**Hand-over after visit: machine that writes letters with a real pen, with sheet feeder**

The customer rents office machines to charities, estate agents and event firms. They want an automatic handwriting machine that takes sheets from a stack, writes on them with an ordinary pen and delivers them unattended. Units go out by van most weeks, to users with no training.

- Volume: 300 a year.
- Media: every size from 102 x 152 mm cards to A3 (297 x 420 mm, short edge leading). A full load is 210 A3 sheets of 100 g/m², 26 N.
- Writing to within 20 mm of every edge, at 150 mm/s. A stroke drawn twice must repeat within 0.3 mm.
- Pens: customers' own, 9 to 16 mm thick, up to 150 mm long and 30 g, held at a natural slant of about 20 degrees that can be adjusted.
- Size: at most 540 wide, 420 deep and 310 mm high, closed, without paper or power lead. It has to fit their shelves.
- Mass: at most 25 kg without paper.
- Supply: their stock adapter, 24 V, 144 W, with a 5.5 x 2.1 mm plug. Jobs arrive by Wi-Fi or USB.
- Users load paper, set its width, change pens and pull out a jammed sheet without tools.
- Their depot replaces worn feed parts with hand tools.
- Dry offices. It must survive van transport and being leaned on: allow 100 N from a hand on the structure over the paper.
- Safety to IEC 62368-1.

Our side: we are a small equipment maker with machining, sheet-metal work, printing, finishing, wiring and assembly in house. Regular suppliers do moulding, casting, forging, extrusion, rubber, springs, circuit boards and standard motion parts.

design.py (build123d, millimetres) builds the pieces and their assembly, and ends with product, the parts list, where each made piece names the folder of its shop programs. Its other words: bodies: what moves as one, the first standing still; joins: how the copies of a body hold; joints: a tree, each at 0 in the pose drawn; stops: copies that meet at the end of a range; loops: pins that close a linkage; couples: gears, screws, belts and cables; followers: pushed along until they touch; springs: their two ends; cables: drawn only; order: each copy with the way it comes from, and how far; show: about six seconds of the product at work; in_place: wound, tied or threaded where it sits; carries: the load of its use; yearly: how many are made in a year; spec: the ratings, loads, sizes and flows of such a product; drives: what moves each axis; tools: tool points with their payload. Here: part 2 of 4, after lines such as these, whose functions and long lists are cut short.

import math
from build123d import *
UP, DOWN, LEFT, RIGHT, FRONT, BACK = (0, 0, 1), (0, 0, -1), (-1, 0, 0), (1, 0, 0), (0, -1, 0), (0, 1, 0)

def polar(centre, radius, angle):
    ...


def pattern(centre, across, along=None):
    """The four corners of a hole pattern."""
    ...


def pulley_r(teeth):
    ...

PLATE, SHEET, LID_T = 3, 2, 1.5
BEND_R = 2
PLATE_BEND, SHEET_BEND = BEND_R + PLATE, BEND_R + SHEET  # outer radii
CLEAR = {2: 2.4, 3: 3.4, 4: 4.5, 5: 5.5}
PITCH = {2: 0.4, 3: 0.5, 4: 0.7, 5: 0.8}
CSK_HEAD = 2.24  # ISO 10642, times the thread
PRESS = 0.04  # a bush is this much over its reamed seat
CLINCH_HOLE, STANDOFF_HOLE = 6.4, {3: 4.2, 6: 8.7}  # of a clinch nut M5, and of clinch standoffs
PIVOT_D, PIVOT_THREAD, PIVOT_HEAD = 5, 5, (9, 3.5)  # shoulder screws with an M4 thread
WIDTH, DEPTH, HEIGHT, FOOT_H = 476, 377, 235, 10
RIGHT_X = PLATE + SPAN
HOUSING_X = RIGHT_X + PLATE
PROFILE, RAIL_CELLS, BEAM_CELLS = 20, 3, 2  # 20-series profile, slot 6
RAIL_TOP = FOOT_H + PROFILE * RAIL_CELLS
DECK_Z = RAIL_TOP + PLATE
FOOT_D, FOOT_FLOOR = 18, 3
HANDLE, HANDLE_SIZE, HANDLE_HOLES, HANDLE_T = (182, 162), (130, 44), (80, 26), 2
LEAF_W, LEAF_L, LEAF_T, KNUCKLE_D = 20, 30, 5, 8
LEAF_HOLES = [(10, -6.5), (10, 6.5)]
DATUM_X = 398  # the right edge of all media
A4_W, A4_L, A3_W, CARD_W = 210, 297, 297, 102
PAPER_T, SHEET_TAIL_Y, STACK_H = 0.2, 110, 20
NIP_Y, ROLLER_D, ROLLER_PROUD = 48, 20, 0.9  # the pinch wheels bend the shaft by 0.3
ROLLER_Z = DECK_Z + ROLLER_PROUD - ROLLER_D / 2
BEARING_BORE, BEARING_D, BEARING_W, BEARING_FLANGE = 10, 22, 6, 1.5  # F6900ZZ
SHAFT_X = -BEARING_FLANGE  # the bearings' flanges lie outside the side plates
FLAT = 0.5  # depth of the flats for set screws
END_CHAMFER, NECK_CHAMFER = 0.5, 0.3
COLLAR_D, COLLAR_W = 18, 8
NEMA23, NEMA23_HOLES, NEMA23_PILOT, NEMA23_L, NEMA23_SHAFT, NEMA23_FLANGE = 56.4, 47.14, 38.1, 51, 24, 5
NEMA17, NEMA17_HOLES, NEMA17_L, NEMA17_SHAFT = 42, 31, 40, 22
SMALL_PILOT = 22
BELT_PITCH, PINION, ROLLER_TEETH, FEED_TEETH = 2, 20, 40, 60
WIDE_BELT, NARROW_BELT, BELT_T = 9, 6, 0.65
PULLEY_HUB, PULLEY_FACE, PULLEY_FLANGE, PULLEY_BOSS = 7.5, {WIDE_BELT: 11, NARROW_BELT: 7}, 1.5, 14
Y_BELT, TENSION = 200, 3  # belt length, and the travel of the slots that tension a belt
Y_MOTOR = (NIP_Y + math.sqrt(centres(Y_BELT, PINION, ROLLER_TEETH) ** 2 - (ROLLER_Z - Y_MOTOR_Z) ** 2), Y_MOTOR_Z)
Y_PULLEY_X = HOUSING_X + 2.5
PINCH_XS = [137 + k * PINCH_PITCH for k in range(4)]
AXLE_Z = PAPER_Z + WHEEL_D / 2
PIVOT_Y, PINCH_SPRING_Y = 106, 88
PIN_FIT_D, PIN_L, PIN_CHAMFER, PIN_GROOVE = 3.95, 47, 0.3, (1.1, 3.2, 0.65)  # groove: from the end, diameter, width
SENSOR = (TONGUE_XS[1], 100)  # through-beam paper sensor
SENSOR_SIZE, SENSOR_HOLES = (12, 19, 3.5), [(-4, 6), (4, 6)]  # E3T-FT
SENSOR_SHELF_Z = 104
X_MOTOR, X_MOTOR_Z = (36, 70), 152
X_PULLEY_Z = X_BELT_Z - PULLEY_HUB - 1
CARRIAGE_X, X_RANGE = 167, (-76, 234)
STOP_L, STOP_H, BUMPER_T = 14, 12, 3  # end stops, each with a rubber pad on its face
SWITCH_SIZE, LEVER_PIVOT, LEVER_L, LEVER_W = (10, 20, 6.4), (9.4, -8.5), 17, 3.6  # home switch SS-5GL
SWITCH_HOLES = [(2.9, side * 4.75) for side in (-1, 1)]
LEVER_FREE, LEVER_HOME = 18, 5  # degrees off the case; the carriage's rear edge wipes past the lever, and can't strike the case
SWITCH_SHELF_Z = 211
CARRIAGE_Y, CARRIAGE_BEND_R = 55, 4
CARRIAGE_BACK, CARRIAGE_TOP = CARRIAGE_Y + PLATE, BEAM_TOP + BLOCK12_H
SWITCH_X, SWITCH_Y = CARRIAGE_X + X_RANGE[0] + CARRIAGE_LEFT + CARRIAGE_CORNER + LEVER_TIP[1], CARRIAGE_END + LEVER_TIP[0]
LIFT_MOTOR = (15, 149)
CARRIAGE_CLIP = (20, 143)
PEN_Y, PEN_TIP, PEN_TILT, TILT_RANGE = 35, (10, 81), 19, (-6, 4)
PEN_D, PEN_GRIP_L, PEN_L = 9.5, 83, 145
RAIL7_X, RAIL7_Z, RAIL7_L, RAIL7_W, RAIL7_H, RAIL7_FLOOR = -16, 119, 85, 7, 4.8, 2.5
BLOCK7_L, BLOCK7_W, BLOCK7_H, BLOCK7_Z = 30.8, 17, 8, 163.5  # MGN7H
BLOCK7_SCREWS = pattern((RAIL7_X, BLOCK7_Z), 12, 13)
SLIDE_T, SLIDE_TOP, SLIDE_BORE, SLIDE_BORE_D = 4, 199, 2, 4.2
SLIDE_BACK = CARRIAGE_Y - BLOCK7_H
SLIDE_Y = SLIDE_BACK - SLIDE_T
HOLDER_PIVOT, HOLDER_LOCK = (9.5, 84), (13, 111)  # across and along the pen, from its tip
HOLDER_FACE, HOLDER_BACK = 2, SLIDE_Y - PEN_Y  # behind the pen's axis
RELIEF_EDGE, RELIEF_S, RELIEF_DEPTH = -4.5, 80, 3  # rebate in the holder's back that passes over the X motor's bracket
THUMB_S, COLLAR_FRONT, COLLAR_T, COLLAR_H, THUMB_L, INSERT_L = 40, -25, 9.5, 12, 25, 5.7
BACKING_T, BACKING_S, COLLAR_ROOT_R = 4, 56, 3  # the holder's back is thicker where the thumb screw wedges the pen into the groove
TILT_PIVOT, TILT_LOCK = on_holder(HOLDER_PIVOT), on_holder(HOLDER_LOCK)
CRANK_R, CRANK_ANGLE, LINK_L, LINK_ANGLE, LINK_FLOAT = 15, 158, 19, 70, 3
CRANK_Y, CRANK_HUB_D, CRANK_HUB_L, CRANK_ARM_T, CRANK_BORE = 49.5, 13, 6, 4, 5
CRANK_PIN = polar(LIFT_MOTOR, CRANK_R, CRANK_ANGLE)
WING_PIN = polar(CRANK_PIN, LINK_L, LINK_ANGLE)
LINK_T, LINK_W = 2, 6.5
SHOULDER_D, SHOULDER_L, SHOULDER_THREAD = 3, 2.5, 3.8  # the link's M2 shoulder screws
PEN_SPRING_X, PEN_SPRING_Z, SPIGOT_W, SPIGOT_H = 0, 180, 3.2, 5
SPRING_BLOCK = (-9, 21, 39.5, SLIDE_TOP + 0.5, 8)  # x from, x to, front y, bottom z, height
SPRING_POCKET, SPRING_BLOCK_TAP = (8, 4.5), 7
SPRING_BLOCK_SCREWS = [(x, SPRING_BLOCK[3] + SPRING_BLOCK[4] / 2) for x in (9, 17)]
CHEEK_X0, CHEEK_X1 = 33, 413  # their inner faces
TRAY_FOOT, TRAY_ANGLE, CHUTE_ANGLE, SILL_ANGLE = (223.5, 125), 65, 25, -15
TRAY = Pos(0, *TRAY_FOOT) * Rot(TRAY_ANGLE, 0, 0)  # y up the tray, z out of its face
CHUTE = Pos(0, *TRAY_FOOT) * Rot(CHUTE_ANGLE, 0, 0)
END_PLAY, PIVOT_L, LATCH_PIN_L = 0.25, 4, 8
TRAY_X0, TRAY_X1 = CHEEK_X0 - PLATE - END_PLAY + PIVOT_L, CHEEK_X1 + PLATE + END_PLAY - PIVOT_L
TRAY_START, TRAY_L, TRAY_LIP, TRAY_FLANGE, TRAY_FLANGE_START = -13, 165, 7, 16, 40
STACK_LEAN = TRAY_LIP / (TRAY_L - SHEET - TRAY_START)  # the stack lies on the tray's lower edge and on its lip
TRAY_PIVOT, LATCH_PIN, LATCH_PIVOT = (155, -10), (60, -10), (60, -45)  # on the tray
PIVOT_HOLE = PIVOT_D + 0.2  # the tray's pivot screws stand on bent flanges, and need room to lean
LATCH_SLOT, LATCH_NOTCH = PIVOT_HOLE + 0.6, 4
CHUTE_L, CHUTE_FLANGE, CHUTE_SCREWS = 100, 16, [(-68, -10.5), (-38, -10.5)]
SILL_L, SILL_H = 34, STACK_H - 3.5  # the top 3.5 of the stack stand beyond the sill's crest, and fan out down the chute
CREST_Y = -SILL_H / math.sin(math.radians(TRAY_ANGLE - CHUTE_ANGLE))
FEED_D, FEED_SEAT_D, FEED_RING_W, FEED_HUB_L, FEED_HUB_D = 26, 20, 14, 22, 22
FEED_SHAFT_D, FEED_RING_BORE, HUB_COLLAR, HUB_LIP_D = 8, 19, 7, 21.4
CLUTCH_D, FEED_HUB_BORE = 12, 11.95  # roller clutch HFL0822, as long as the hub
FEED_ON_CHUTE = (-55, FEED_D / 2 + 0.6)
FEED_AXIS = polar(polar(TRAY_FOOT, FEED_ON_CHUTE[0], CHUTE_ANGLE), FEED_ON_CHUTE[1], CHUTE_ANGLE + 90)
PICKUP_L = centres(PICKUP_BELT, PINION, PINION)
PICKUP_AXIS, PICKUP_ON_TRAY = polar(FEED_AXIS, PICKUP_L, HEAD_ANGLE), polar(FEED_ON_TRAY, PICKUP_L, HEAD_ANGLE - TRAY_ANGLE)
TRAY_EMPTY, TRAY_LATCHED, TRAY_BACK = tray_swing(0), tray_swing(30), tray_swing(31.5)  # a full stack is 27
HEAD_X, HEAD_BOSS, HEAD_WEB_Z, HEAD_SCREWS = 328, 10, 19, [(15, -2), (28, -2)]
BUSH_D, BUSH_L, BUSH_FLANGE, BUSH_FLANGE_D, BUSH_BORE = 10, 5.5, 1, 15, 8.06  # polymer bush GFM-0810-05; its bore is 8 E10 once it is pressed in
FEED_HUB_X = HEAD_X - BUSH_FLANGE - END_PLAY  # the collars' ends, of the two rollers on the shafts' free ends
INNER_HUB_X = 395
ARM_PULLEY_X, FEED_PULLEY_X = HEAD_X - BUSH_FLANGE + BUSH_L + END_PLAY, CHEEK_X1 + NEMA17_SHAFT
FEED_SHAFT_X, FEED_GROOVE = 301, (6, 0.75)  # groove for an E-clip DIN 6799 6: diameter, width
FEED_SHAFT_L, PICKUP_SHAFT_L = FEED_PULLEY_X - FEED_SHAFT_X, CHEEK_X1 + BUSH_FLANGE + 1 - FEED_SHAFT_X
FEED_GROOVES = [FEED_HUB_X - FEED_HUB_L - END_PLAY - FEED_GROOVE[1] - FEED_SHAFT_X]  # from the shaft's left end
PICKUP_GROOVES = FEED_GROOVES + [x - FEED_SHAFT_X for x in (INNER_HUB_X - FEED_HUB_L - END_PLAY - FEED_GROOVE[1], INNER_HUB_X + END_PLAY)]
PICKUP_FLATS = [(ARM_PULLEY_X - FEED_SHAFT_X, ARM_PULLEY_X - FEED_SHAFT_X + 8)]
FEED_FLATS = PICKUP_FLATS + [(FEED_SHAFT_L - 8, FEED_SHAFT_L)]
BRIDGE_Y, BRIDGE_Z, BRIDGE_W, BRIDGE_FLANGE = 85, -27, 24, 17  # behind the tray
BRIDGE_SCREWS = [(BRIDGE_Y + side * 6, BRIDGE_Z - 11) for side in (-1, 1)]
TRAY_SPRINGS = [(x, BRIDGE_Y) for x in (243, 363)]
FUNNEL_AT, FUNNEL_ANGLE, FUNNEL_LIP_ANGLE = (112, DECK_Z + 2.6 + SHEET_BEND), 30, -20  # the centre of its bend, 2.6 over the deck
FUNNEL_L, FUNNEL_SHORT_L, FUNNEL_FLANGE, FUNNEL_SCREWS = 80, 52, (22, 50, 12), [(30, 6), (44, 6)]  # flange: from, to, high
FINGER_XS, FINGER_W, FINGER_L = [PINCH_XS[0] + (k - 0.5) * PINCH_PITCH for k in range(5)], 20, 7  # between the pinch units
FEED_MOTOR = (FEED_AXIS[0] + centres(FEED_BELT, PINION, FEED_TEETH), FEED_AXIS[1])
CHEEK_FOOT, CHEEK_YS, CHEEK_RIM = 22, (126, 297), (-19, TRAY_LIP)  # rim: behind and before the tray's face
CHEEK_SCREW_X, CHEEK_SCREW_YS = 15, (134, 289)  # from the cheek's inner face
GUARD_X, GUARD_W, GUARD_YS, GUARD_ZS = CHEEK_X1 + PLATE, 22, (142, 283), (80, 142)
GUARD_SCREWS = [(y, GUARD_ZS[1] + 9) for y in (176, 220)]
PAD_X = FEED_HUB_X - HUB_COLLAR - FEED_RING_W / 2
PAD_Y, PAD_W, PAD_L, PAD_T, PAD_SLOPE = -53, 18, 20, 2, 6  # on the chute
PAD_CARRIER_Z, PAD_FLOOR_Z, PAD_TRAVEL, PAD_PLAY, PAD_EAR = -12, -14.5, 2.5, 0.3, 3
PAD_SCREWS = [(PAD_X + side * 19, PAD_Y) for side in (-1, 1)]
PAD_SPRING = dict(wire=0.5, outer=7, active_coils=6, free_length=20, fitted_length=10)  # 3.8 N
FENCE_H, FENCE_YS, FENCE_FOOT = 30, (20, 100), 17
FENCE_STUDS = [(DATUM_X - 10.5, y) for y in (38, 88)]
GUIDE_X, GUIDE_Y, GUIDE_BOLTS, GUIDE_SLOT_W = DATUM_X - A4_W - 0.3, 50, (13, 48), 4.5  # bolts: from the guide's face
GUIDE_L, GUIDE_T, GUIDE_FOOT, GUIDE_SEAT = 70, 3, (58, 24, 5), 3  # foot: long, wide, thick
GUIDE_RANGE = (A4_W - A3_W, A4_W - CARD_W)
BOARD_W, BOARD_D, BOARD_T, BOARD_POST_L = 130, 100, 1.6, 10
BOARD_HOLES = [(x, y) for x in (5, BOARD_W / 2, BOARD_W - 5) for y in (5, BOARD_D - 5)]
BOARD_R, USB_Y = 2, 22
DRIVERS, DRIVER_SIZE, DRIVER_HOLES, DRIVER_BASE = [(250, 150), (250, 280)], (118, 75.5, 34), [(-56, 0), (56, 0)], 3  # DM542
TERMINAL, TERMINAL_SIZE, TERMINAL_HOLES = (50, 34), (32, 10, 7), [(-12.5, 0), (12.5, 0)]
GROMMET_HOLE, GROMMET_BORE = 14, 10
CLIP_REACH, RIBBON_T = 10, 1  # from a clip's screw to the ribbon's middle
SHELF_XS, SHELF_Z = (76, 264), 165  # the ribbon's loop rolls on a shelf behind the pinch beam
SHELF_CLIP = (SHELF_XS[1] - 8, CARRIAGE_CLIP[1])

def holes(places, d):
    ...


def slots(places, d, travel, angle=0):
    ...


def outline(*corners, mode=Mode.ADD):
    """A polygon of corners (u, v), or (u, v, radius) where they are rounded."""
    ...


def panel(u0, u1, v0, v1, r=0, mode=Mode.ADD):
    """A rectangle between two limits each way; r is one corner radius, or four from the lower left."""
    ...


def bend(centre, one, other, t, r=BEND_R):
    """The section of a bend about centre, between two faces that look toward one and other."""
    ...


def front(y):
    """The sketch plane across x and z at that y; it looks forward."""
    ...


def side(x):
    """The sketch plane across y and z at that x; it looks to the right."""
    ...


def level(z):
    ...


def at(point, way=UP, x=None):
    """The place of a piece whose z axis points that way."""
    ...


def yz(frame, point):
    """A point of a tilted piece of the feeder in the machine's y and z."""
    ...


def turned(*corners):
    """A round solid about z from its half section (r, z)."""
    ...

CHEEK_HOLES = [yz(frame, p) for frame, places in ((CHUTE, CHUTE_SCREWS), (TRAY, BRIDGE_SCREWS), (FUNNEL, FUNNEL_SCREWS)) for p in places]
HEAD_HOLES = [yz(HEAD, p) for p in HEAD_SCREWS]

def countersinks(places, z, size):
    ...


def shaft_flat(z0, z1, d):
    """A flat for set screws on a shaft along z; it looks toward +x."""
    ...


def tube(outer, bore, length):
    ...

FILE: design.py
def make_spring_block():
    """Upper seat of the pen spring, and the slide's upper stop"""
    x0, x1, y0, z0, height = SPRING_BLOCK
    with BuildPart() as part:
        with BuildSketch(level(z0)):
            panel(x0, x1, y0, CARRIAGE_Y, (2, 2, 0, 0))
        extrude(amount=height)
        with BuildSketch(level(z0)):
            with Locations((PEN_SPRING_X, SLIDE_Y + SLIDE_T / 2)):
                Circle(SPRING_POCKET[0] / 2)
        extrude(amount=SPRING_POCKET[1], mode=Mode.SUBTRACT)
        with BuildSketch(front(y0)):
            with Locations(*SPRING_BLOCK_SCREWS):
                Circle((3 - PITCH[3]) / 2)
        extrude(amount=y0 - CARRIAGE_Y, mode=Mode.SUBTRACT)
        with BuildSketch(front(CARRIAGE_Y)):
            with Locations(*SPRING_BLOCK_SCREWS):
                Circle(1.5)
        extrude(amount=SPRING_BLOCK_TAP, mode=Mode.SUBTRACT)
    return part.part


def make_pen_slide():
    """Rides on the MGN7H block; its wing takes the lift link and seats the spring."""
    left, right, low, (wx, wz), seat = RAIL7_X - 9.5, RAIL7_X + 11.5, BLOCK7_Z - 11, WING_PIN, PEN_SPRING_Z
    waist, s0, s1 = right - 4, PEN_SPRING_X - SPIGOT_W / 2, PEN_SPRING_X + SPIGOT_W / 2
    with BuildPart() as part:
        with BuildSketch(front(SLIDE_BACK)):
            outline((left, low, 2), (right, low, 2), (right, 172, 2), (1, 175.5, 2), (wx, wz - 5.5, 3.2), (wx + 5.5, wz, 3.2), (5.5, seat, 1),
                    (s1, seat, 1), (s1, seat + SPIGOT_H, 1), (s0, seat + SPIGOT_H, 1), (s0, seat, 1), (waist, seat, 2),
                    (waist, SLIDE_TOP - 9, 2), (right, SLIDE_TOP - 5, 1), (right, SLIDE_TOP, 1), (left, SLIDE_TOP, 2))
            holes(BLOCK7_SCREWS, CLEAR[2])
            holes([TILT_PIVOT, TILT_LOCK], 3)
            holes([WING_PIN], 2)
        extrude(amount=SLIDE_T)
        with BuildSketch(front(SLIDE_Y)):
            with Locations(*BLOCK7_SCREWS):
                Circle(SLIDE_BORE_D / 2)
        extrude(amount=-SLIDE_BORE, mode=Mode.SUBTRACT)
    return part.part


def make_lift_crank():
    """About the motor's shaft, z from its front face back; the arm points along +x."""
    with BuildPart() as part:
        with BuildSketch() as arm:
            Circle(CRANK_HUB_D / 2)
            with Locations((CRANK_R / 2, 0)):
                SlotCenterToCenter(CRANK_R, 7)
            fillet(arm.vertices().filter_by_position(Axis.X, 1, CRANK_HUB_D / 2 - 0.1), 3.5)
            holes([(CRANK_R, 0)], 2)
        extrude(amount=CRANK_ARM_T)
        Cylinder(CRANK_HUB_D / 2, CRANK_HUB_L, align=(Align.CENTER, Align.CENTER, Align.MIN))
        Hole(CRANK_BORE / 2)
        with BuildSketch(side(0)):
            with Locations((0, CRANK_HUB_L / 2)):
                Circle(1.5)
        extrude(amount=-CRANK_HUB_D, mode=Mode.SUBTRACT)
    return part.part


def make_lift_link():
    """The slot lets the pen float on its spring when it meets the paper."""
    with BuildPart() as part:
        with BuildSketch():
            with Locations(((LINK_L + LINK_FLOAT) / 2, 0)):
                SlotCenterToCenter(LINK_L + LINK_FLOAT, LINK_W)
            holes([(0, 0)], SHOULDER_D + 0.2)
            slots([(LINK_L + LINK_FLOAT / 2, 0)], SHOULDER_D + 0.2, LINK_FLOAT)
        extrude(amount=LINK_T)
    return part.part


def make_pen_holder():
    """About the pen: z up its axis from the tip. A V-groove, a cradle above, and a collar open to the left for pens of 8 to 18."""
    apex, (px, pz), (lx, lz) = PEN_D / 2 * math.sqrt(2), HOLDER_PIVOT, HOLDER_LOCK
    reach, lock = math.hypot(lx - px, lz - pz), math.degrees(math.atan2(lz - pz, lx - px))
    left, right, low = -8.5, 16, 33
    with BuildPart() as part:
        with BuildSketch(front(HOLDER_BACK)):
            outline((left, low, 2), (right, low, 2), (right, 100, 3), (19.5, 106, 3), (19.5, 117, 4), (5.5, 117, 4), (5.5, 101), (left, 101))
            holes([HOLDER_PIVOT], CLEAR[3] - 0.1)
            with BuildLine():
                arc = CenterArc(HOLDER_PIVOT, reach, lock + TILT_RANGE[0], TILT_RANGE[1] - TILT_RANGE[0])
            SlotArc(arc, CLEAR[3] - 0.1, mode=Mode.SUBTRACT)
        extrude(amount=HOLDER_BACK - HOLDER_FACE)
        with BuildSketch(front(HOLDER_BACK)):  # backing
            panel(left, right, low, BACKING_S, 2)
        extrude(amount=-BACKING_T)
        with BuildSketch(level(95)):  # cradle
            panel(-11, 11, -2, HOLDER_BACK, (1, 1, 0, 1))
        extrude(amount=6)
        with BuildSketch(level(THUMB_S - COLLAR_H / 2)):  # collar
            inner = COLLAR_FRONT + COLLAR_T
            outline((-7, COLLAR_FRONT, 2), (21.5, COLLAR_FRONT, 8), (21.5, HOLDER_BACK), (0, HOLDER_BACK), (0, HOLDER_FACE),
                    (10, HOLDER_FACE, COLLAR_ROOT_R), (10, inner, 4), (-7, inner, 2))
        extrude(amount=COLLAR_H)
        with BuildSketch(front(HOLDER_BACK)):  # fin that stiffens the collar
            outline((14, THUMB_S - COLLAR_H / 2), (19, THUMB_S - COLLAR_H / 2), (22, 46, 8), (21, 59, 1.5), (17, 60, 1.5), (14, 46))
        extrude(amount=HOLDER_BACK + 12)
        with BuildSketch(level(30)):
            outline((apex + 3, -3), (1.2, apex - 1.2), (-1.2, apex - 1.2), (-apex - 3, -3))
        extrude(amount=90, mode=Mode.SUBTRACT)
        with BuildSketch(front(HOLDER_BACK)):  # rebate
            panel(-12, RELIEF_EDGE, RELIEF_S, 102, (0, 2, 0, 0))
        extrude(amount=RELIEF_DEPTH, mode=Mode.SUBTRACT)
        with BuildSketch(front(COLLAR_FRONT)):
            with Locations((0, THUMB_S)):
                Circle(2)
        extrude(amount=-COLLAR_T - 1, mode=Mode.SUBTRACT)
        with BuildSketch(front(COLLAR_FRONT)):
            with Locations((7, THUMB_S)):
                Circle(1.6)
        extrude(amount=-2, mode=Mode.SUBTRACT)
    return part.part


# ---- Feeder
def cheek(way, drive):
    """A side of the feeder, x from its inner face; its foot turns outward, and its horn is the rim of the tray."""
    (y0, y1), (behind, before), heel, pivot = CHEEK_YS, CHEEK_RIM, DECK_Z + PLATE_BEND, yz(TRAY, TRAY_PIVOT)
    horn = [(100, -49, 8), (118, behind, 10), (TRAY_L, behind, 3), (TRAY_L, before, 2), (85, before, 20)]
    with BuildPart() as part:
        with BuildSketch(side(min(way[0] * PLATE, 0))):
            outline((y0, heel), (y1, heel), (y1, 145, 20), *[(*yz(TRAY, c[:2]), c[2]) for c in horn], (155, 168, 12), (y0, 120, 15))
            holes(CHEEK_HOLES, CLEAR[3])
            holes([pivot], PIVOT_HOLE)
            if drive:
                holes([FEED_AXIS, PICKUP_AXIS], BUSH_FLANGE_D + 0.3)  # the bushes' flanges locate the roller bracket
                holes(HEAD_HOLES, CLEAR[3])
                holes(GUARD_SCREWS, 3)
                holes([yz(TRAY, LATCH_PIVOT)], 4)
                slots([FEED_MOTOR], SMALL_PILOT + 0.4, TENSION)
                slots(pattern(FEED_MOTOR, NEMA17_HOLES), CLEAR[3], TENSION)
                reach = TRAY_PIVOT[0] - LATCH_PIN[0]
                end = TRAY_BACK - math.degrees((LATCH_SLOT - PIVOT_D) / 2 / reach)
                with BuildLine():  # the way of the latch pin; its ends keep the tray's springs on their seats
                    arc = CenterArc(pivot, reach, TRAY_ANGLE + 180 + end, TRAY_EMPTY - 1 - end)
                SlotArc(arc, LATCH_SLOT, mode=Mode.SUBTRACT)
        extrude(amount=PLATE)
        extrude(bend((way[0] * PLATE_BEND, y0, heel), (-way[0], 0, 0), DOWN, PLATE), amount=y1 - y0, dir=BACK)
        with BuildSketch(level(DECK_Z)):
            outline((way[0] * PLATE_BEND, y0), (way[0] * CHEEK_FOOT, y0, 3), (way[0] * CHEEK_FOOT, y1, 3), (way[0] * PLATE_BEND, y1))
            slots([(way[0] * CHEEK_SCREW_X, y) for y in CHEEK_SCREW_YS], CLEAR[3], 2)
        extrude(amount=PLATE)
    return part.part


def make_left_cheek():
    return cheek(LEFT, False)


def make_right_cheek():
    return cheek(RIGHT, True)


def make_belt_guard():
    """Keeps fingers out of the feed belt, from above and behind. x from the right cheek's outer face"""
    (y0, y1), (z0, z1), ((tab0, z), (tab1, _)) = GUARD_YS, GUARD_ZS, GUARD_SCREWS
    with BuildPart() as part:
        with BuildSketch(level(z1 - SHEET)):
            panel(SHEET_BEND, GUARD_W, y0, y1 - SHEET_BEND, (3, 3, 0, 0))
        extrude(amount=SHEET)
        extrude(bend((SHEET_BEND, y1 - SHEET_BEND, z1 - SHEET_BEND), UP, BACK, SHEET), amount=GUARD_W - SHEET_BEND, dir=RIGHT)
        with BuildSketch(front(y1)):
            panel(SHEET_BEND, GUARD_W, z0, z1 - SHEET_BEND, (3, 3, 0, 0))
        extrude(amount=SHEET)
        extrude(bend((SHEET_BEND, tab0 - 8, z1 + BEND_R), DOWN, LEFT, SHEET), amount=tab1 - tab0 + 16, dir=BACK)
        with BuildSketch(side(0)):
            panel(tab0 - 8, tab1 + 8, z1 + BEND_R, z + 6, (0, 0, 3, 3))
            holes(GUARD_SCREWS, CLEAR[3])
        extrude(amount=SHEET)
    return part.part


def make_tray():
    """The stack leans on it, and it swings about its upper end; y up it, z out of its face."""
    x0, x1, top, start, (fence0, fence1) = TRAY_X0 + SHEET_BEND, TRAY_X1 - SHEET_BEND, TRAY_L - SHEET_BEND, TRAY_FLANGE_START, FENCE_YS
    slot0, slot1 = GUIDE_X + GUIDE_RANGE[0] - GUIDE_BOLTS[1] - 8, GUIDE_X + GUIDE_RANGE[1] - GUIDE_T
    with BuildPart() as part:
        with BuildSketch(level(-SHEET)):
            panel(x0, x1, TRAY_START, top, (3, 3, 0, 0))
            slots([((slot0 + slot1) / 2, GUIDE_Y)], GUIDE_SLOT_W, slot1 - slot0 - 0.4)
            panel(DATUM_X - BEND_R - 0.3, DATUM_X + SHEET + 0.3, fence0 - 1.5, fence1 + 1.5, 1, mode=Mode.SUBTRACT)
            holes(FENCE_STUDS, 3)
            holes(TRAY_SPRINGS, STANDOFF_HOLE[6])
        extrude(amount=SHEET)
        for way, x, edge, threads in ((LEFT, TRAY_X0, x0, [TRAY_PIVOT]), (RIGHT, TRAY_X1 - SHEET, x1, [TRAY_PIVOT, LATCH_PIN])):
            extrude(bend((edge, start, -SHEET_BEND), UP, way, SHEET), amount=top - start, dir=BACK)
            with BuildSketch(side(x)):
                panel(start, top, -TRAY_FLANGE, -SHEET_BEND, (3, 3, 0, 0))
                holes(threads, 4)
            extrude(amount=SHEET)
        extrude(bend((x0 + 2, top, BEND_R), DOWN, BACK, SHEET), amount=x1 - x0 - 4, dir=RIGHT)
        with BuildSketch(front(TRAY_L)):
            panel(x0 + 2, x1 - 2, BEND_R, TRAY_LIP, (0, 0, 3, 3))
        extrude(amount=SHEET)
    return part.part


def make_tray_latch():
    """Pushed back for loading, the tray catches in its notch; a finger on its tail lets the tray go. About its pivot, on the tray's axes"""
    reach, r = TRAY_PIVOT[0] - LATCH_PIN[0], PIVOT_D / 2
    back, latched, empty = (LATCH_PIN[1] - LATCH_PIVOT[1] - reach * math.sin(math.radians(a)) for a in (TRAY_BACK, TRAY_LATCHED, TRAY_EMPTY - 1))
    rear, wall, end, low, high = back - r - 1, latched + r - 0.3, empty + r + 1, -r - 1, r + LATCH_NOTCH
    with BuildPart() as part:
        with BuildSketch(Plane.YZ):
            outline((low - 5, end + 6, 5), (r + 5, end + 6, 5), (high + 5, wall + 2, 10), (high + 5, rear - 3, 8), (6, 0, 10), (17, -30, 3), (8, -34, 3), (low - 5, -4, 10))
            outline((low, rear, 2), (high, rear, 2), (high, wall, 2), (r, wall, 0.5), (r, end, 2), (low, end, 2), mode=Mode.SUBTRACT)
            holes([(0, 0)], PIVOT_HOLE)
        extrude(amount=PLATE)
    return part.part


def make_chute():
    """The stack stands on its sill, which rises toward the front; the top sheet runs down beyond the crest to the deck"""
    x0, x1, (y0, y1), fall = CHEEK_X0 + PLATE_BEND, CHEEK_X1 - PLATE_BEND, (CHUTE_SCREWS[0][0] - 8, CHUTE_SCREWS[1][0] + 6), CHUTE_ANGLE - SILL_ANGLE
    knee = CREST_Y - PLATE_BEND * math.tan(math.radians(fall / 2))
    sill = Plane(Pos(0, knee, -PLATE_BEND) * Rot(-fall, 0, 0))
    with BuildPart() as part:
        with BuildSketch(level(-PLATE)):
            panel(x0, x1, -CHUTE_L, knee, (2, 2, 0, 0))
            with Locations((PAD_X, PAD_Y)):
                RectangleRounded(PAD_W + 3, PAD_L + 3, 1, mode=Mode.SUBTRACT)
            holes(PAD_SCREWS, 3)
        extrude(amount=PLATE)
        extrude(bend((x0, knee, -PLATE_BEND), UP, sill.z_dir, PLATE), amount=x1 - x0, dir=RIGHT)
        with BuildSketch(sill.offset(BEND_R)):
            panel(x0, x1, 0, SILL_L, (0, 0, 2, 2))
        extrude(amount=PLATE)
        for way, x, edge in ((LEFT, CHEEK_X0, x0), (RIGHT, CHEEK_X1 - PLATE, x1)):
            extrude(bend((edge, y0, -PLATE_BEND), UP, way, PLATE), amount=y1 - y0, dir=BACK)
            with BuildSketch(side(x)):
                panel(y0, y1, -CHUTE_FLANGE, -PLATE_BEND, (3, 3, 0, 0))
                holes(CHUTE_SCREWS, 3)
            extrude(amount=PLATE)
    return part.part


def make_funnel():
    """Roofs the chute and leads the sheet down under the pinch units; its fingers lead the tail back. About the centre of their bend"""
    x0, x1, (y0, y1, high) = CHEEK_X0 + SHEET_BEND, CHEEK_X1 - SHEET_BEND, FUNNEL_FLANGE
    start, rollers = FINGER_XS[0] - FINGER_W / 2, FEED_SHAFT_X - 3
    lip = Plane(Rot(FUNNEL_LIP_ANGLE - FUNNEL_ANGLE, 0, 0))
    with BuildPart() as part:
        with BuildSketch(level(-SHEET_BEND)):
            outline((start, 0), (x1, 0), (x1, FUNNEL_SHORT_L), (rollers, FUNNEL_SHORT_L, 3), (rollers, FUNNEL_L, 3), (start, FUNNEL_L, 3),
                    (start, y1 + 2, 3), (x0, y1 + 2), (x0, y0 - 2), (start, y0 - 2, 3))
        extrude(amount=SHEET)
        for x in FINGER_XS:
            left, right = x - FINGER_W / 2, min(x + FINGER_W / 2, x1)
            extrude(bend((left, 0, 0), DOWN, -lip.z_dir, SHEET), amount=right - left, dir=RIGHT)
            with BuildSketch(lip.offset(-SHEET_BEND)):
                panel(left, right, -FINGER_L, 0, (2, 2, 0, 0))
            extrude(amount=SHEET)
        for way, x, edge in ((LEFT, CHEEK_X0, x0), (RIGHT, CHEEK_X1 - SHEET, x1)):
            extrude(bend((edge, y0, 0), DOWN, way, SHEET), amount=y1 - y0, dir=BACK)
            with BuildSketch(side(x)):
                panel(y0, y1, 0, high, (0, 0, 3, 3))
                holes(FUNNEL_SCREWS, 3)
            extrude(amount=SHEET)
    return part.part


def make_fence():
    """Rises through a slot of the tray, so that its face is flat down to the last sheet; x from that face"""
    y0, y1 = FENCE_YS
    with BuildPart() as part:
        with BuildSketch(level(-SHEET_BEND)):
            panel(-FENCE_FOOT, -BEND_R, y0, y1, (3, 0, 0, 3))
            holes([(x - DATUM_X, y) for x, y in FENCE_STUDS], CLEAR[3])
        extrude(amount=SHEET)
        extrude(bend((-BEND_R, y0, 0), RIGHT, DOWN, SHEET), amount=y1 - y0, dir=BACK)
        with BuildSketch(Plane.YZ):
            panel(y0, y1, 0, FENCE_H, (0, 0, 12, 3))
        extrude(amount=SHEET)
    return part.part


def make_width_guide():
    """Its face meets the tray in a sharp heel; runners and a bolt near each end of the foot keep it square in the slot; x from its face"""
    (length, width, thick), (near, far), runner = GUIDE_FOOT, GUIDE_BOLTS, GUIDE_SLOT_W - 0.4
    with BuildPart() as part:
        with BuildSketch(side(-GUIDE_T)):
            panel(GUIDE_Y - GUIDE_L / 2, GUIDE_Y + GUIDE_L / 2, 0, FENCE_H, (0, 0, 20, 20))
        extrude(amount=GUIDE_T)
        with BuildSketch():
            outline((-GUIDE_T, GUIDE_Y - GUIDE_L / 2 + 8), (-GUIDE_T, GUIDE_Y + GUIDE_L / 2 - 8), (-length - 1, GUIDE_Y + width / 2, 5), (-length - 1, GUIDE_Y - width / 2, 5))
        extrude(amount=thick)
        for y in (GUIDE_Y - width / 2 + 3, GUIDE_Y + width / 2):  # ribs
            with BuildSketch(front(y)):
                outline((-GUIDE_T, thick), (-GUIDE_T, FENCE_H - 8), (-28, thick))
            extrude(amount=3)
        with BuildSketch():
            for a, b in ((GUIDE_T, near - 5), (near + 5, far - 5), (far + 5, far + 8)):
                with Locations((-(a + b) / 2, GUIDE_Y)):
                    SlotCenterToCenter(b - a, runner)
        extrude(amount=0.3 - SHEET)
        with Locations(*[(-u, GUIDE_Y, thick) for u in GUIDE_BOLTS]):
            Hole(CLEAR[4] / 2)
        with BuildSketch(level(GUIDE_SEAT)):
            with Locations(*[(-u, GUIDE_Y) for u in GUIDE_BOLTS]):
                RegularPolygon(3.6, 6, major_radius=False)
        extrude(amount=thick, mode=Mode.SUBTRACT)
    return part.part


def make_roller_bracket():
    """Screwed to the right cheek; carries both shafts, whose left ends stand free so that their rollers pull off"""
    x0, x1, knee = HEAD_X + PLATE_BEND, CHEEK_X1 - PLATE_BEND, HEAD_WEB_Z - PLATE_BEND
    with BuildPart() as part:
        with BuildSketch(level(HEAD_WEB_Z - PLATE)):
            panel(x0, x1, 0, PICKUP_L)
        extrude(amount=PLATE)
        for way, x, edge in ((LEFT, HEAD_X, x0), (RIGHT, CHEEK_X1 - PLATE, x1)):
            extrude(bend((edge, 0, knee), UP, way, PLATE), amount=PICKUP_L, dir=BACK)
            with BuildSketch(side(x)):
                with Locations((PICKUP_L / 2, 0)):
                    SlotCenterToCenter(PICKUP_L, 2 * HEAD_BOSS)
                panel(0, PICKUP_L, 0, knee)
                holes([(0, 0), (PICKUP_L, 0)], BUSH_D)
                if way == RIGHT:
                    holes(HEAD_SCREWS, 3)
            extrude(amount=PLATE)
    return part.part


def make_feeder_bridge():
    """Ties the cheeks behind the tray, and seats its springs"""
    x0, x1, y0, y1, knee = CHEEK_X0 + SHEET_BEND, CHEEK_X1 - SHEET_BEND, BRIDGE_Y - BRIDGE_W / 2, BRIDGE_Y + BRIDGE_W / 2, BRIDGE_Z - SHEET_BEND
    with BuildPart() as part:
        with BuildSketch(level(BRIDGE_Z - SHEET)):
            panel(x0, x1, y0, y1)
            holes(TRAY_SPRINGS, STANDOFF_HOLE[6])
        extrude(amount=SHEET)
        for way, x, edge in ((LEFT, CHEEK_X0, x0), (RIGHT, CHEEK_X1 - SHEET, x1)):
            extrude(bend((edge, y0, knee), UP, way, SHEET), amount=BRIDGE_W, dir=BACK)
            with BuildSketch(side(x)):
                panel(y0, y1, BRIDGE_Z - BRIDGE_FLANGE, knee, (3, 3, 0, 0))
                holes(BRIDGE_SCREWS, 3)
            extrude(amount=SHEET)
        extrude(bend((x0 + 2, y1, knee), UP, BACK, SHEET), amount=x1 - x0 - 4, dir=RIGHT)
        with BuildSketch(front(y1 + SHEET_BEND)):
            panel(x0 + 2, x1 - 2, BRIDGE_Z - 12, knee, (2, 2, 0, 0))
        extrude(amount=SHEET)
    return part.part


def feeder_shaft(length, grooves, flats):
    """Hardened and ground shafting 8 h6, on which the clutches grip; along z from its left end."""
    r, c, (root, width) = FEED_SHAFT_D / 2, END_CHAMFER, FEED_GROOVE
    steps = [corner for z in grooves for corner in ((r, z), (root / 2, z), (root / 2, z + width), (r, z + width))]
    with BuildPart() as part:
        add(turned((0, 0), (r - c, 0), (r, c), *steps, (r, length - c), (r - c, length), (0, length)))
        for z0, z1 in flats:
            shaft_flat(z0, z1, FEED_SHAFT_D)
    return part.part


def make_feed_shaft():
    """With flats for two pulleys"""
    return feeder_shaft(FEED_SHAFT_L, FEED_GROOVES, FEED_FLATS)


def make_pickup_shaft():
    """With a flat for its pulley"""
    return feeder_shaft(PICKUP_SHAFT_L, PICKUP_GROOVES, PICKUP_FLATS)


def make_roller_hub():
    """z from the collar's end; the rubber ring is stretched over the lip and lies between it and the collar"""
    bore, seat, lip, end = FEED_HUB_BORE / 2, FEED_SEAT_D / 2, HUB_LIP_D / 2, HUB_COLLAR + FEED_RING_W
    return turned((bore, 0), (FEED_HUB_D / 2, 0), (FEED_HUB_D / 2, HUB_COLLAR), (seat, HUB_COLLAR), (seat, end), (lip, end), (lip, FEED_HUB_L - NECK_CHAMFER),
                  (lip - NECK_CHAMFER, FEED_HUB_L), (bore, FEED_HUB_L))


def make_rubber_ring():
    """Drawn at its free size; on the hub it is stretched by 5%"""
    return tube(FEED_D, FEED_RING_BORE, FEED_RING_W)


# The pad rises toward the front and touches the feed roller; the carrier and housing lie about the middle of the chute's window.
PAD_TOUCH = polar((FEED_ON_CHUTE[0] - PAD_Y, FEED_ON_CHUTE[1]), FEED_D / 2, -90 - PAD_SLOPE)
PAD_SEAT_Z = PAD_TOUCH[1] + PAD_TOUCH[0] * math.tan(math.radians(PAD_SLOPE)) - PAD_T / math.cos(math.radians(PAD_SLOPE))
PAD_SEAT = Pos(0, 0, PAD_SEAT_Z) * Rot(-PAD_SLOPE, 0, 0)


def make_separation_pad():
    """Rubberised cork grips paper less than the roller does, and more than paper does"""
    with BuildPart() as part:
        with BuildSketch():
            RectangleRounded(PAD_W, PAD_L, 1)
        extrude(amount=PAD_T)
    return part.part

def make_pad_carrier():
    """Slides in its housing; its shoulders stop under the chute"""
    with BuildPart() as part:
        with BuildSketch(level(PAD_CARRIER_Z)):
            RectangleRounded(PAD_W + 7, PAD_L + 1, 2)
        extrude(amount=-PAD_CARRIER_Z - PLATE - 0.8)
        with BuildSketch(level(PAD_CARRIER_Z)):
            RectangleRounded(PAD_W + 1, PAD_L + 1, 2)
        extrude(amount=-PAD_CARRIER_Z + 3)
        split(bisect_by=Plane(PAD_SEAT), keep=Keep.BOTTOM)
        with BuildSketch(level(PAD_CARRIER_Z)):
            Circle(PAD_SPRING["outer"] / 2 + 0.4)
        extrude(amount=PAD_FLOOR_Z + PAD_SPRING["fitted_length"] - PAD_CARRIER_Z, mode=Mode.SUBTRACT)
    return part.part


def make_pad_housing():
    """Screwed under the chute"""
    ear = PAD_SCREWS[1][0] - PAD_X
    with BuildPart() as part:
        with BuildSketch(level(-PLATE)):
            RectangleRounded(PAD_W + 12.6, PAD_L + 6.6, 3)
        extrude(amount=PAD_FLOOR_Z - 2 + PLATE)
        with BuildSketch(level(-PLATE)):
            SlotCenterToCenter(2 * ear, 10)
            holes([(-ear, 0), (ear, 0)], CLEAR[3])
        extrude(amount=-PAD_EAR)
        with BuildSketch(level(-PLATE)):
            RectangleRounded(PAD_W + 7 + 2 * PAD_PLAY, PAD_L + 1 + 2 * PAD_PLAY, 2)
        extrude(amount=PAD_FLOOR_Z + PLATE, mode=Mode.SUBTRACT)
    return part.part


def make_spring(sizes):
    return tube(sizes["outer"], sizes["outer"] - 2 * sizes["wire"], sizes["fitted_length"])


def make_main_board():
    """The controller's bare board"""
    with BuildPart() as part:
        with BuildSketch():
            panel(0, BOARD_W, 0, BOARD_D, BOARD_R)
            holes(BOARD_HOLES, 3.2)
        extrude(amount=BOARD_T)
    return part.part


# ---- Bought parts
def socket_screw(d, length, head, key, top):
    """A screw from its head's half section; the shank points to -z."""
    with BuildPart() as part:
        add(turned((0, -length), (0.4 * d, -length), (d / 2, 0.1 * d - length), *head, (0, top)))
        with BuildSketch(level(top)):
            RegularPolygon(key / 2, 6, major_radius=False)
        extrude(amount=-0.4 * d, mode=Mode.SUBTRACT)
    return part.part


def make_cap_screw(d, length):
    r, key = {2: (1.9, 1.5), 3: (2.75, 2.5), 4: (3.5, 3), 5: (4.25, 4)}[d]
    return socket_screw(d, length, [(d / 2, 0), (r, 0), (r, 0.9 * d), (r - 0.1 * d, d)], key, d)


def make_button_screw(d, length):
    r, h = 0.95 * d, 0.55 * d
    return socket_screw(d, length, [(d / 2, 0), (r, 0), (r, 0.3 * h, 0.2 * h), (0.6 * r, h, h / 2)], {3: 2, 4: 2.5, 5: 3}[d], h)


def make_countersunk_screw(d, length):
    r = CSK_HEAD * d / 2
    return socket_screw(d, length, [(d / 2, d / 2 - r), (r, 0)], {3: 2, 4: 2.5, 5: 3}[d], 0)


def make_wafer_screw():
    return socket_screw(4, 6, [(2, 0), (5.5, 0), (5.5, 0.5), (4.5, 1)], 2, 1)


def make_shoulder_screw(d, length, size, reach, head, key):
    """A shoulder of d by length, on a thread of that size and reach; z = 0 is the shoulder's seat."""
    r, top = head[0] / 2, length + head[1]
    return socket_screw(size, reach, [(size / 2, 0), (d / 2, 0), (d / 2, length), (r, length), (r, top)], key, top)


def make_pivot_screw(length):
    return make_shoulder_screw(PIVOT_D - 0.04, length, 4, PIVOT_THREAD, PIVOT_HEAD, 2.5)


def make_hex_bolt():
    """ISO 4017 M4 x 16."""
    with BuildPart() as part:
        add(turned((0, -16), (1.6, -16), (2, -15.6), (2, 0), (0, 0)))
        with BuildSketch():
            RegularPolygon(3.5, 6, major_radius=False)
        extrude(amount=2.8)
    return part.part


def make_set_screw(length):
    return socket_screw(3, length, [(1.5, 0)], 1.5, 0)


def make_thumb_screw():
    with BuildPart() as part:
        add(turned((0, -THUMB_L), (1.2, -THUMB_L), (1.5, 0.3 - THUMB_L), (1.5, 0), (4, 0), (4, 4.5), (3.5, 5), (0, 5)))
        with BuildSketch():
            with PolarLocations(4.15, 18):
                Circle(0.4)
        extrude(amount=5, mode=Mode.SUBTRACT)
    return part.part


def make_hexagon(flats, bore, length):
    """Nuts and spacers."""
    with BuildPart() as part:
        with BuildSketch():
            RegularPolygon(flats / 2, 6, major_radius=False)
            Circle(bore / 2, mode=Mode.SUBTRACT)
        extrude(amount=length)
    return part.part


def make_lock_nut(d):
    flats, h, top = {3: (5.5, 2.4, 4), 4: (7, 3.2, 5), 5: (8, 4.7, 6.2)}[d]
    with BuildPart() as part:
        add(make_hexagon(flats, d, h))
        add(turned((d / 2, h), (0.47 * flats, h), (0.4 * flats, top), (d / 2, top)))
    return part.part


def make_square_nut():
    """DIN 557 M5; the corner of a NEMA 23 case keeps it from turning."""
    with BuildPart() as part:
        with BuildSketch():
            Rectangle(8, 8)
            Circle(2.5, mode=Mode.SUBTRACT)
        extrude(amount=4)
    return part.part


def make_slot_nut(d):
    """For a slot of 6; its sprung ball bears on the slot's floor, so that it stays where it is put. The profile's face is z = 0."""
    half = [(2.9, -0.8), (2.9, -1.8), (5, -1.8), (5, -3.1), (2.9, -5.2)]
    with BuildPart() as part:
        with BuildSketch(Plane.YZ):
            outline(*half, *[(-u, v) for u, v in half[::-1]])
        extrude(amount=6.5, both=True)
        with Locations((4.3, 0, -4.6)):
            Sphere(1.5)
        Hole(d / 2)
    return part.part


def make_clinch_nut():
    return turned((2.5, -0.9), (CLINCH_HOLE / 2, -0.9), (CLINCH_HOLE / 2, 0), (4.35, 0), (4.35, 2), (2.5, 2))


def make_stud(d, length):
    """Flush-head clinch stud; its ribs are pressed into the sheet."""
    r = d / 2
    return turned((0, 0), (r + 0.025, 0), (r + 0.025, SHEET), (r, SHEET), (r, length - 0.4), (r - 0.4, length), (0, length))


def make_e_clip(groove, outer, t):
    with BuildPart() as part:
        with BuildSketch():
            Circle(outer / 2)
            Circle(groove / 2, mode=Mode.SUBTRACT)
            panel(0, outer, -0.42 * groove, 0.42 * groove, mode=Mode.SUBTRACT)
        extrude(amount=t)
    return part.part


def make_thumb_nut():
    return turned((2, 0), (4, 0), (4, 5.2), (8, 5.2), (8, 9.2), (2, 9.2))


def make_foot():
    """z = 0 is its seat."""
    h, r = FOOT_H, FOOT_D / 2
    return turned((2.2, 0), (r, 0), (r - 1.5, -h, 2), (4.4, -h), (4.4, -FOOT_FLOOR), (2.2, -FOOT_FLOOR))


def make_bumper():
    """Self-adhesive pad, about the middle of its lower edge."""
    with BuildPart() as part:
        Box(BUMPER_T, PROFILE, STOP_H, align=(Align.CENTER, Align.CENTER, Align.MIN))
    return part.part


def make_grommet():
    r, b = GROMMET_HOLE / 2, GROMMET_BORE / 2
    return turned((b, -1.5, 0.6), (r + 1.5, -1.5, 0.6), (r + 1.5, 0), (r, 0), (r, PLATE), (r + 1.5, PLATE), (r + 1.5, PLATE + 1.5, 0.6), (b, PLATE + 1.5, 0.6))


def make_handle():
    """Chest handle with its bow folded down, drawn as one piece; z out from the wall."""
    with BuildPart() as part:
        with BuildSketch():
            RectangleRounded(*HANDLE_SIZE, 4)
            holes(pattern((0, 0), *HANDLE_HOLES), CLEAR[4])
        extrude(amount=HANDLE_T)
        with BuildSketch(level(HANDLE_T)):
            panel(-55, 55, -30, 18, (8, 8, 2, 2))
            panel(-47, 47, -22, 19, mode=Mode.SUBTRACT)
        extrude(amount=8)
    return part.part


def make_hinge_leaf(fixed):
    """One leaf of a 40 x 30 hinge about its pin, which lies on y; the leaf reaches toward +x."""
    cell, r = LEAF_L / 5, KNUCKLE_D / 2
    with BuildPart() as part:
        with BuildSketch(level(-LEAF_T)):
            panel(0.5, LEAF_W, -LEAF_L / 2, LEAF_L / 2)
        extrude(amount=LEAF_T)
        chamfer([e for e in part.edges().group_by(Axis.Z)[-1] if e.center().X > 1], 2.5)
        with BuildSketch(front(LEAF_L / 2)):
            Circle(r + 0.2)
        extrude(amount=LEAF_L, mode=Mode.SUBTRACT)
        for k in (-2, 0, 2) if fixed else (-1, 1):
            with BuildSketch(front((k + 0.5) * cell - 0.15)):
                Circle(r)
                panel(0.5, r + 0.5, -LEAF_T, 0)
                if not fixed:
                    Circle(2.05, mode=Mode.SUBTRACT)
            extrude(amount=cell - 0.3)
        if fixed:
            Cylinder(2, LEAF_L + 0.6, rotation=(90, 0, 0))
        countersinks(LEAF_HOLES, 0, 5)
    return part.part


def make_bearing_outer():
    """F6900ZZ with its shields; z from the flange's face."""
    r = BEARING_D / 2
    return turned((6.95, 0.4), (9.7, 0.4), (9.7, 0), (r + 1.5, 0), (r + 1.5, BEARING_FLANGE), (r, BEARING_FLANGE), (r, BEARING_W - 0.3),
                  (r - 0.3, BEARING_W), (9.7, BEARING_W), (9.7, BEARING_W - 0.4), (6.95, BEARING_W - 0.4))


def make_bush():
    """z from the flange's face."""
    b, r, flange = BUSH_BORE / 2, (BUSH_D + PRESS) / 2, BUSH_FLANGE_D / 2
    return turned((b, 0), (flange, 0), (flange, BUSH_FLANGE), (r, BUSH_FLANGE), (r, BUSH_L - 0.4), (r - 0.4, BUSH_L), (b, BUSH_L))


def make_roller_clutch():
    """Drawn cup with its two plain bearings; its rollers lock on the shaft one way."""
    b, r = FEED_SHAFT_D / 2, CLUTCH_D / 2
    return turned((b, 0), (r, 0, 0.6), (r, FEED_HUB_L, 0.6), (b, FEED_HUB_L))


def radial_thread(z, outer):
    """The M3 hole of a set screw, toward +x."""
    with Locations((outer / 4, 0, z)):
        Cylinder(1.5, outer / 2 + 1, rotation=(0, 90, 0), mode=Mode.SUBTRACT)


def make_collar():
    with BuildPart() as part:
        add(tube(COLLAR_D, BEARING_BORE, COLLAR_W))
        radial_thread(COLLAR_W / 2, COLLAR_D)
    return part.part


def pulley_length(belt, hub=PULLEY_HUB):
    return hub + PULLEY_FACE[belt] + (PULLEY_FLANGE if hub == PULLEY_HUB else hub)


def make_pulley(teeth, bore, belt, hub=PULLEY_HUB):
    """GT2 pulley, z from its hub's end; a short hub is only a flange, without a set screw."""
    r, length = pulley_r(teeth), pulley_length(belt, hub)
    flange, face = (9 if teeth == PINION and belt == WIDE_BELT else round(r + 2)), PULLEY_FACE[belt]
    with BuildPart() as part:
        with BuildSketch(level(hub)):
            Circle(r)
            with PolarLocations(r - 0.2, teeth):
                Circle(0.55, mode=Mode.SUBTRACT)
        extrude(amount=face)
        for z0, z1, radius in ((0, hub, min(flange, PULLEY_BOSS)), (hub - 1, hub, flange), (hub + face, length, flange)):
            with BuildSketch(level(z0)):
                Circle(radius)
            extrude(amount=z1 - z0)
        Hole(bore / 2)
        if hub == PULLEY_HUB:
            radial_thread(hub / 2, 2 * min(flange, PULLEY_BOSS))
    return part.part


def make_belt(distance, first, second, width):
    """An endless belt round two pulleys, the first at the origin and the second on x."""
    a, b = pulley_r(first), pulley_r(second)
    lean = math.degrees(math.asin((a - b) / distance))
    with BuildPart() as part:
        with BuildSketch():
            for t, mode in ((BELT_T, Mode.ADD), (0, Mode.SUBTRACT)):
                p, q = polar((0, 0), a + t, 90 - lean), polar((distance, 0), b + t, 90 - lean)
                with BuildLine():
                    Line(p, q)
                    ThreePointArc(q, (distance + b + t, 0), (q[0], -q[1]))
                    Line((q[0], -q[1]), (p[0], -p[1]))
                    ThreePointArc((p[0], -p[1]), (-a - t, 0), p)
                make_face(mode=mode)
        extrude(amount=width)
    return part.part


def make_stepper(size, length, spacing, hole, pilot, shaft):
    """The case of a stepper; the shaft points to +z from the face at z = 0, and the leads' socket looks toward -y."""
    with BuildPart() as part:
        with BuildSketch():
            RectangleRounded(size, size, 4)
        extrude(amount=-length)
        if size == NEMA23:
            with BuildSketch(level(-NEMA23_FLANGE)):
                with Locations(*pattern((0, 0), size)):
                    RectangleRounded(20, 20, 4)
            extrude(amount=-length, mode=Mode.SUBTRACT)
            corners = [e for e in part.edges().filter_by(Axis.Z) if e.center().Z < -NEMA23_FLANGE and max(abs(e.center().X), abs(e.center().Y)) > size / 2 - 0.1]
            chamfer(corners, 2)
        for z in (-9, 11 - length) if size == NEMA23 else (-7, 8 - length):  # seams of the end caps
            with BuildSketch(level(z)):
                Rectangle(size + 2, size + 2)
                Rectangle(size - 0.8, size - 0.8, mode=Mode.SUBTRACT)
            extrude(amount=0.6, mode=Mode.SUBTRACT)
        with BuildSketch():
            Circle(pilot / 2)
        extrude(amount=1.6)
        with BuildSketch(level(-length + 1)):
            panel(-8, 8, -size / 2 - 4, -size / 2)
        extrude(amount=6)
        with BuildSketch():
            with Locations(*pattern((0, 0), spacing)):
                Circle(hole / 2)
        extrude(amount=-NEMA23_FLANGE if size == NEMA23 else -4.5, mode=Mode.SUBTRACT)
        with BuildSketch(level(1.6)):
            Circle(shaft / 2 + 0.04)
        extrude(amount=3 - length, mode=Mode.SUBTRACT)
    return part.part


def make_rotor(length, d, reach):
    """A stepper's shaft with its flat, which looks toward +x."""
    with BuildPart() as part:
        add(turned((0, 5 - length), (d / 2, 5 - length), (d / 2, reach - 0.4), (d / 2 - 0.4, reach), (0, reach)))
        shaft_flat(2.5, reach, d)
    return part.part


def make_guide_rail(length, width, height, places, bolt, floor):
    """Miniature profile rail along x from 0."""
    with BuildPart() as part:
        with BuildSketch(Plane.YZ):
            panel(-width / 2, width / 2, 0, height)
            holes([(-width / 2, 0.7 * height), (width / 2, 0.7 * height)], 0.25 * height)
        extrude(amount=length)
        with Locations(*[(x, 0, height) for x in places]):
            CounterBoreHole(CLEAR[bolt] / 2, 3 if bolt == 3 else 2.1, height - floor)
    return part.part


def make_guide_block(length, width, height, rail_w, rail_h, across, along, bolt):
    """Its ball block, about the rail's foot."""
    with BuildPart() as part:
        with BuildSketch(Plane.YZ):
            panel(-width / 2, width / 2, 0.3 * rail_h, height, 0.6)
            panel(-rail_w / 2 - 0.03, rail_w / 2 + 0.03, 0, rail_h + 0.05, mode=Mode.SUBTRACT)
            with Locations((-rail_w / 2, 0.7 * rail_h), (rail_w / 2, 0.7 * rail_h)):
                Circle(0.125 * rail_h - 0.03)
        extrude(amount=length / 2, both=True)
        with Locations(*[(x, y, height) for x, y in pattern((0, 0), along, across)]):
            Hole(bolt / 2, bolt + 0.7)
    return part.part


def make_home_switch():
    """Subminiature micro switch on its side; x from its back toward the lever."""
    deep, long, thick = SWITCH_SIZE
    with BuildPart() as part:
        with BuildSketch():
            panel(0, deep, -long / 2, long / 2, 0.8)
            holes(SWITCH_HOLES, 2.35)
        extrude(amount=thick)
        with BuildSketch(level(thick / 2 - 0.25)):
            for y in (-8, 0, 8):
                panel(-3.5, 0, y - 1.3, y + 1.3)
        extrude(amount=0.5)
        with BuildSketch(level(thick / 2)):
            panel(deep - 1.3, deep, LEVER_PIVOT[1] - 0.7, 4)
        extrude(amount=LEVER_W / 2 + 0.05, both=True, mode=Mode.SUBTRACT)
        with Locations(LEVER_PIVOT):
            Hole(0.38)
    return part.part


def make_switch_lever():
    """About its pin, along +y."""
    with BuildPart() as part:
        with BuildSketch():
            panel(-0.3, 0, 0, LEVER_L)
            Circle(0.55)
        extrude(amount=LEVER_W / 2, both=True)
        Cylinder(0.35, SWITCH_SIZE[2])
    return part.part


def make_paper_sensor():
    """One head of a flat through-beam pair; its lens lies in the face z = 0, or on the far side if it is turned over."""
    w, l, h = SENSOR_SIZE
    with BuildPart() as part:
        with BuildSketch():
            RectangleRounded(w, l, 1.5)
            holes(SENSOR_HOLES, 2.2)
        extrude(amount=h)
    return part.part


def make_driver():
    """Boxed stepper driver; its plugs look toward -y."""
    w, d, h = DRIVER_SIZE
    with BuildPart() as part:
        with BuildSketch():
            RectangleRounded(w, d, 2)
            slots([(math.copysign(w / 2, x), y) for x, y in DRIVER_HOLES], CLEAR[4], w - 2 * DRIVER_HOLES[1][0])
        extrude(amount=DRIVER_BASE)
        with BuildSketch(level(DRIVER_BASE)):
            RectangleRounded(w - 22, d, 2)
        extrude(amount=h - DRIVER_BASE)
        with BuildSketch(level(h)):
            with GridLocations(8, 1, 11, 1):
                Rectangle(4, d - 14)
        extrude(amount=-5, mode=Mode.SUBTRACT)
        with BuildSketch(front(-d / 2)):
            panel(-44, -12, 12, 24)
            panel(8, 44, 12, 24)
        extrude(amount=10)
    return part.part


def make_terminal_block():
    w, d, h = TERMINAL_SIZE
    with BuildPart() as part:
        with BuildSketch():
            RectangleRounded(w, d, 2)
        extrude(amount=h)
        with Locations(*[(x, y, h) for x, y in TERMINAL_HOLES]):
            CounterBoreHole(1.6, 3, 2)
        with Locations((0, 0, h)), GridLocations(3.81, 1, 4, 1):
            Hole(1.4, 2)
    return part.part


def make_cable_clip():
    """Flat clip for a ribbon that runs along x; its screw stands at the origin."""
    with BuildPart() as part:
        with BuildSketch():
            panel(-4, 4, -CLIP_REACH - 7, 4, 1)
            holes([(0, 0)], 3.2)
        extrude(amount=3)
        with BuildSketch(side(-4)):
            panel(-CLIP_REACH - 5, -CLIP_REACH + 5, 0, RIBBON_T + 0.2)
        extrude(amount=8, mode=Mode.SUBTRACT)
    return part.part


def make_jack():
    return turned((0, -13), (3.25, -13), (3.25, -8), (4, -8), (4, 0), (5, 0), (5, 2), (2.8, 2), (2.8, -8), (0, -8))


def make_dc_plug():
    return turned((0, -9.5), (2.75, -9.5), (2.75, 0), (5, 0), (5, 18, 2), (3, 30), (0, 30))


def make_ferrite():
    """Ribbed above and below, with a bead at each end and the mould's three pin marks in each side."""
    end = [(8, 16, 2), (3.5, 16), (3.5, 18), (4.5, 18, 0.8), (4.5, 20.5, 0.8), (3, 20.5), (3, 23), (0, 23)]
    with BuildPart() as part:
        add(turned(*[(c[0], -c[1], *c[2:]) for c in end[::-1]], *end))
        with BuildSketch(*[level(2.2 * k - 0.5) for k in range(-6, 7)]):
            Rectangle(18, 12)
            Circle(7.3, mode=Mode.SUBTRACT)
        extrude(amount=1, mode=Mode.SUBTRACT)
        for y, way in ((-6.5, FRONT), (6.5, BACK)):
            with BuildSketch(front(y)):
                with GridLocations(1, 10, 1, 3):
                    Circle(1)
            extrude(amount=2, dir=way, mode=Mode.SUBTRACT)
    return part.part


def make_rocker_switch():
    with BuildPart() as part:
        with BuildSketch():
            RectangleRounded(21, 15, 1)
        extrude(amount=2)
        with BuildSketch():
            Rectangle(19, 12.7)
        extrude(amount=-11)
        with BuildSketch(level(-11)):
            with Locations((-3.5, 0), (3.5, 0)):
                Rectangle(0.8, 4.8)
        extrude(amount=-6.1)
        with BuildSketch(front(5)):
            outline((-8, 2), (8, 2), (8, 5), (0, 3), (-8, 2.5))
        extrude(amount=10)
    return part.part


def make_aerial():
    """Button aerial on a threaded stud; the panel's face is z = 0."""
    return turned((0, -9), (3.175, -9), (3.175, 0), (9, 0), (9, 5, 3), (0, 5))


def make_pen_grip():
    r = PEN_D / 2
    return turned((0, 0), (0.3, 0), (1.5, 3), (3.2, 12), (3.7, 12), (r, 26), (r, PEN_GRIP_L), (0, PEN_GRIP_L))


def make_pen_barrel():
    return turned((0, PEN_GRIP_L), (PEN_D / 2, PEN_GRIP_L), (PEN_D / 2, PEN_L, 2), (0, PEN_L))


def make_flat(width, length, t):
    """Tape and paper."""
    with BuildPart() as part:
        Box(width, length, t, align=Align.MIN)
    return part.part


def make_paper_stack():
    chute, sill = (math.tan(math.radians(TRAY_ANGLE - a)) for a in (CHUTE_ANGLE, SILL_ANGLE))
    heel = SILL_H / sill - SILL_H / chute
    toe = (STACK_LEAN * PICKUP_ON_TRAY[0] - STACK_H) / (chute + STACK_LEAN)
    foot = [(heel, 0), (-SILL_H / chute, SILL_H), (toe, -toe * chute)]
    with BuildPart() as part:
        with BuildSketch(Plane.YZ):
            outline(*foot, *[(y + A4_L, z + STACK_LEAN * A4_L) for y, z in foot[::-1]])
        extrude(amount=A4_W)
    return part.part


# ---- Places
CAR = Pos(CARRIAGE_X, 0, 0)
HOLDER = CAR * Pos(PEN_TIP[0], PEN_Y, PEN_TIP[1]) * Rot(0, -PEN_TILT, 0)
CRANK = CAR * Pos(LIFT_MOTOR[0], CRANK_Y, LIFT_MOTOR[1]) * Rot(0, -CRANK_ANGLE, 0) * Rot(-90, 0, 0)
LINK = CAR * Pos(CRANK_PIN[0], CRANK_Y - 0.25, CRANK_PIN[1]) * Rot(0, -LINK_ANGLE, 0) * Rot(90, 0, 0)
PAD = CHUTE * Pos(PAD_X, PAD_Y, 0)
GUIDE = TRAY * Pos(GUIDE_X, 0, 0)
X_FACE, Y_FACE = at((*X_MOTOR, X_MOTOR_Z)), at((RIGHT_X, *Y_MOTOR), RIGHT, UP)
FEED_FACE = at((CHEEK_X1, *FEED_MOTOR), RIGHT, UP)
LIFT_FACE = CAR * at((LIFT_MOTOR[0], CARRIAGE_BACK, LIFT_MOTOR[1]), FRONT, DOWN)
SWITCH = at((SWITCH_X, SWITCH_Y, SWITCH_SHELF_Z + SWITCH_SIZE[2]), DOWN, FRONT)
LEVER = SWITCH * Pos(*LEVER_PIVOT, SWITCH_SIZE[2] / 2) * Rot(0, 0, -LEVER_FREE)
LATCH = TRAY * Pos(CHEEK_X1 + PLATE + (PIVOT_L - PLATE) / 2, *LATCH_PIVOT)
DRIVER_PLACES = [at((x, y, RAIL_TOP), DOWN, LEFT) for x, y in DRIVERS]
FERRITE = at((-86, 118, 8), (0.6, 0.8, 0), UP)


def on_x(x, centre, way=RIGHT, flat=UP):
    """The place of a round piece on an axis along x, and the way that its flat or set screw looks."""
    return at((x, *centre), way, flat)


def set_screw(place, z, shaft, length=4, flat=FLAT):
    return place * at((shaft / 2 - flat + length, 0, z), RIGHT)


def toward(a, b):
    return (0, b[0] - a[0], b[1] - a[1])


ROLLER = (NIP_Y, ROLLER_Z)
MOTOR_PULLEYS = [at((*X_MOTOR, X_PULLEY_Z)), on_x(Y_PULLEY_X, Y_MOTOR)]
FEED_SHAFT, PICKUP_SHAFT = on_x(FEED_SHAFT_X, FEED_AXIS, flat=FRONT), on_x(FEED_SHAFT_X, PICKUP_AXIS)
ARM_PULLEYS = [shaft * Pos(0, 0, ARM_PULLEY_X - FEED_SHAFT_X) for shaft in (FEED_SHAFT, PICKUP_SHAFT)]
FEED_WHEEL = on_x(FEED_PULLEY_X, FEED_AXIS, LEFT, FRONT)
HUBS = [on_x(FEED_HUB_X, FEED_AXIS, LEFT), on_x(FEED_HUB_X, PICKUP_AXIS, LEFT), on_x(INNER_HUB_X, PICKUP_AXIS, LEFT)]
FEED_CLIPS = [shaft * Pos(0, 0, z + 0.025) * Rot(0, 0, 180) for shaft, grooves in ((FEED_SHAFT, FEED_GROOVES), (PICKUP_SHAFT, PICKUP_GROOVES)) for z in grooves]
BEARINGS = [on_x(SHAFT_X, ROLLER), on_x(HOUSING_X + BEARING_FLANGE, ROLLER, LEFT)]
BUSHES = [on_x(x, axis, way) for x, way in ((HEAD_X - BUSH_FLANGE, RIGHT), (CHEEK_X1 + BUSH_FLANGE, LEFT)) for axis in (FEED_AXIS, PICKUP_AXIS)]
PINS = [on_x(x - PIN_L / 2, (y, AXLE_Z)) for x in PINCH_XS for y in (NIP_Y, PIVOT_Y)]
SENSOR_PLACES = [Pos(*SENSOR, RAIL_TOP) * Rot(0, 180, 0), Pos(*SENSOR, SENSOR_SHELF_Z) * Rot(0, 180, 0)]
CLIPS = [Pos(*SHELF_CLIP, SHELF_Z), CAR * at((*CARRIAGE_CLIP, CARRIAGE_TOP), DOWN, LEFT)]
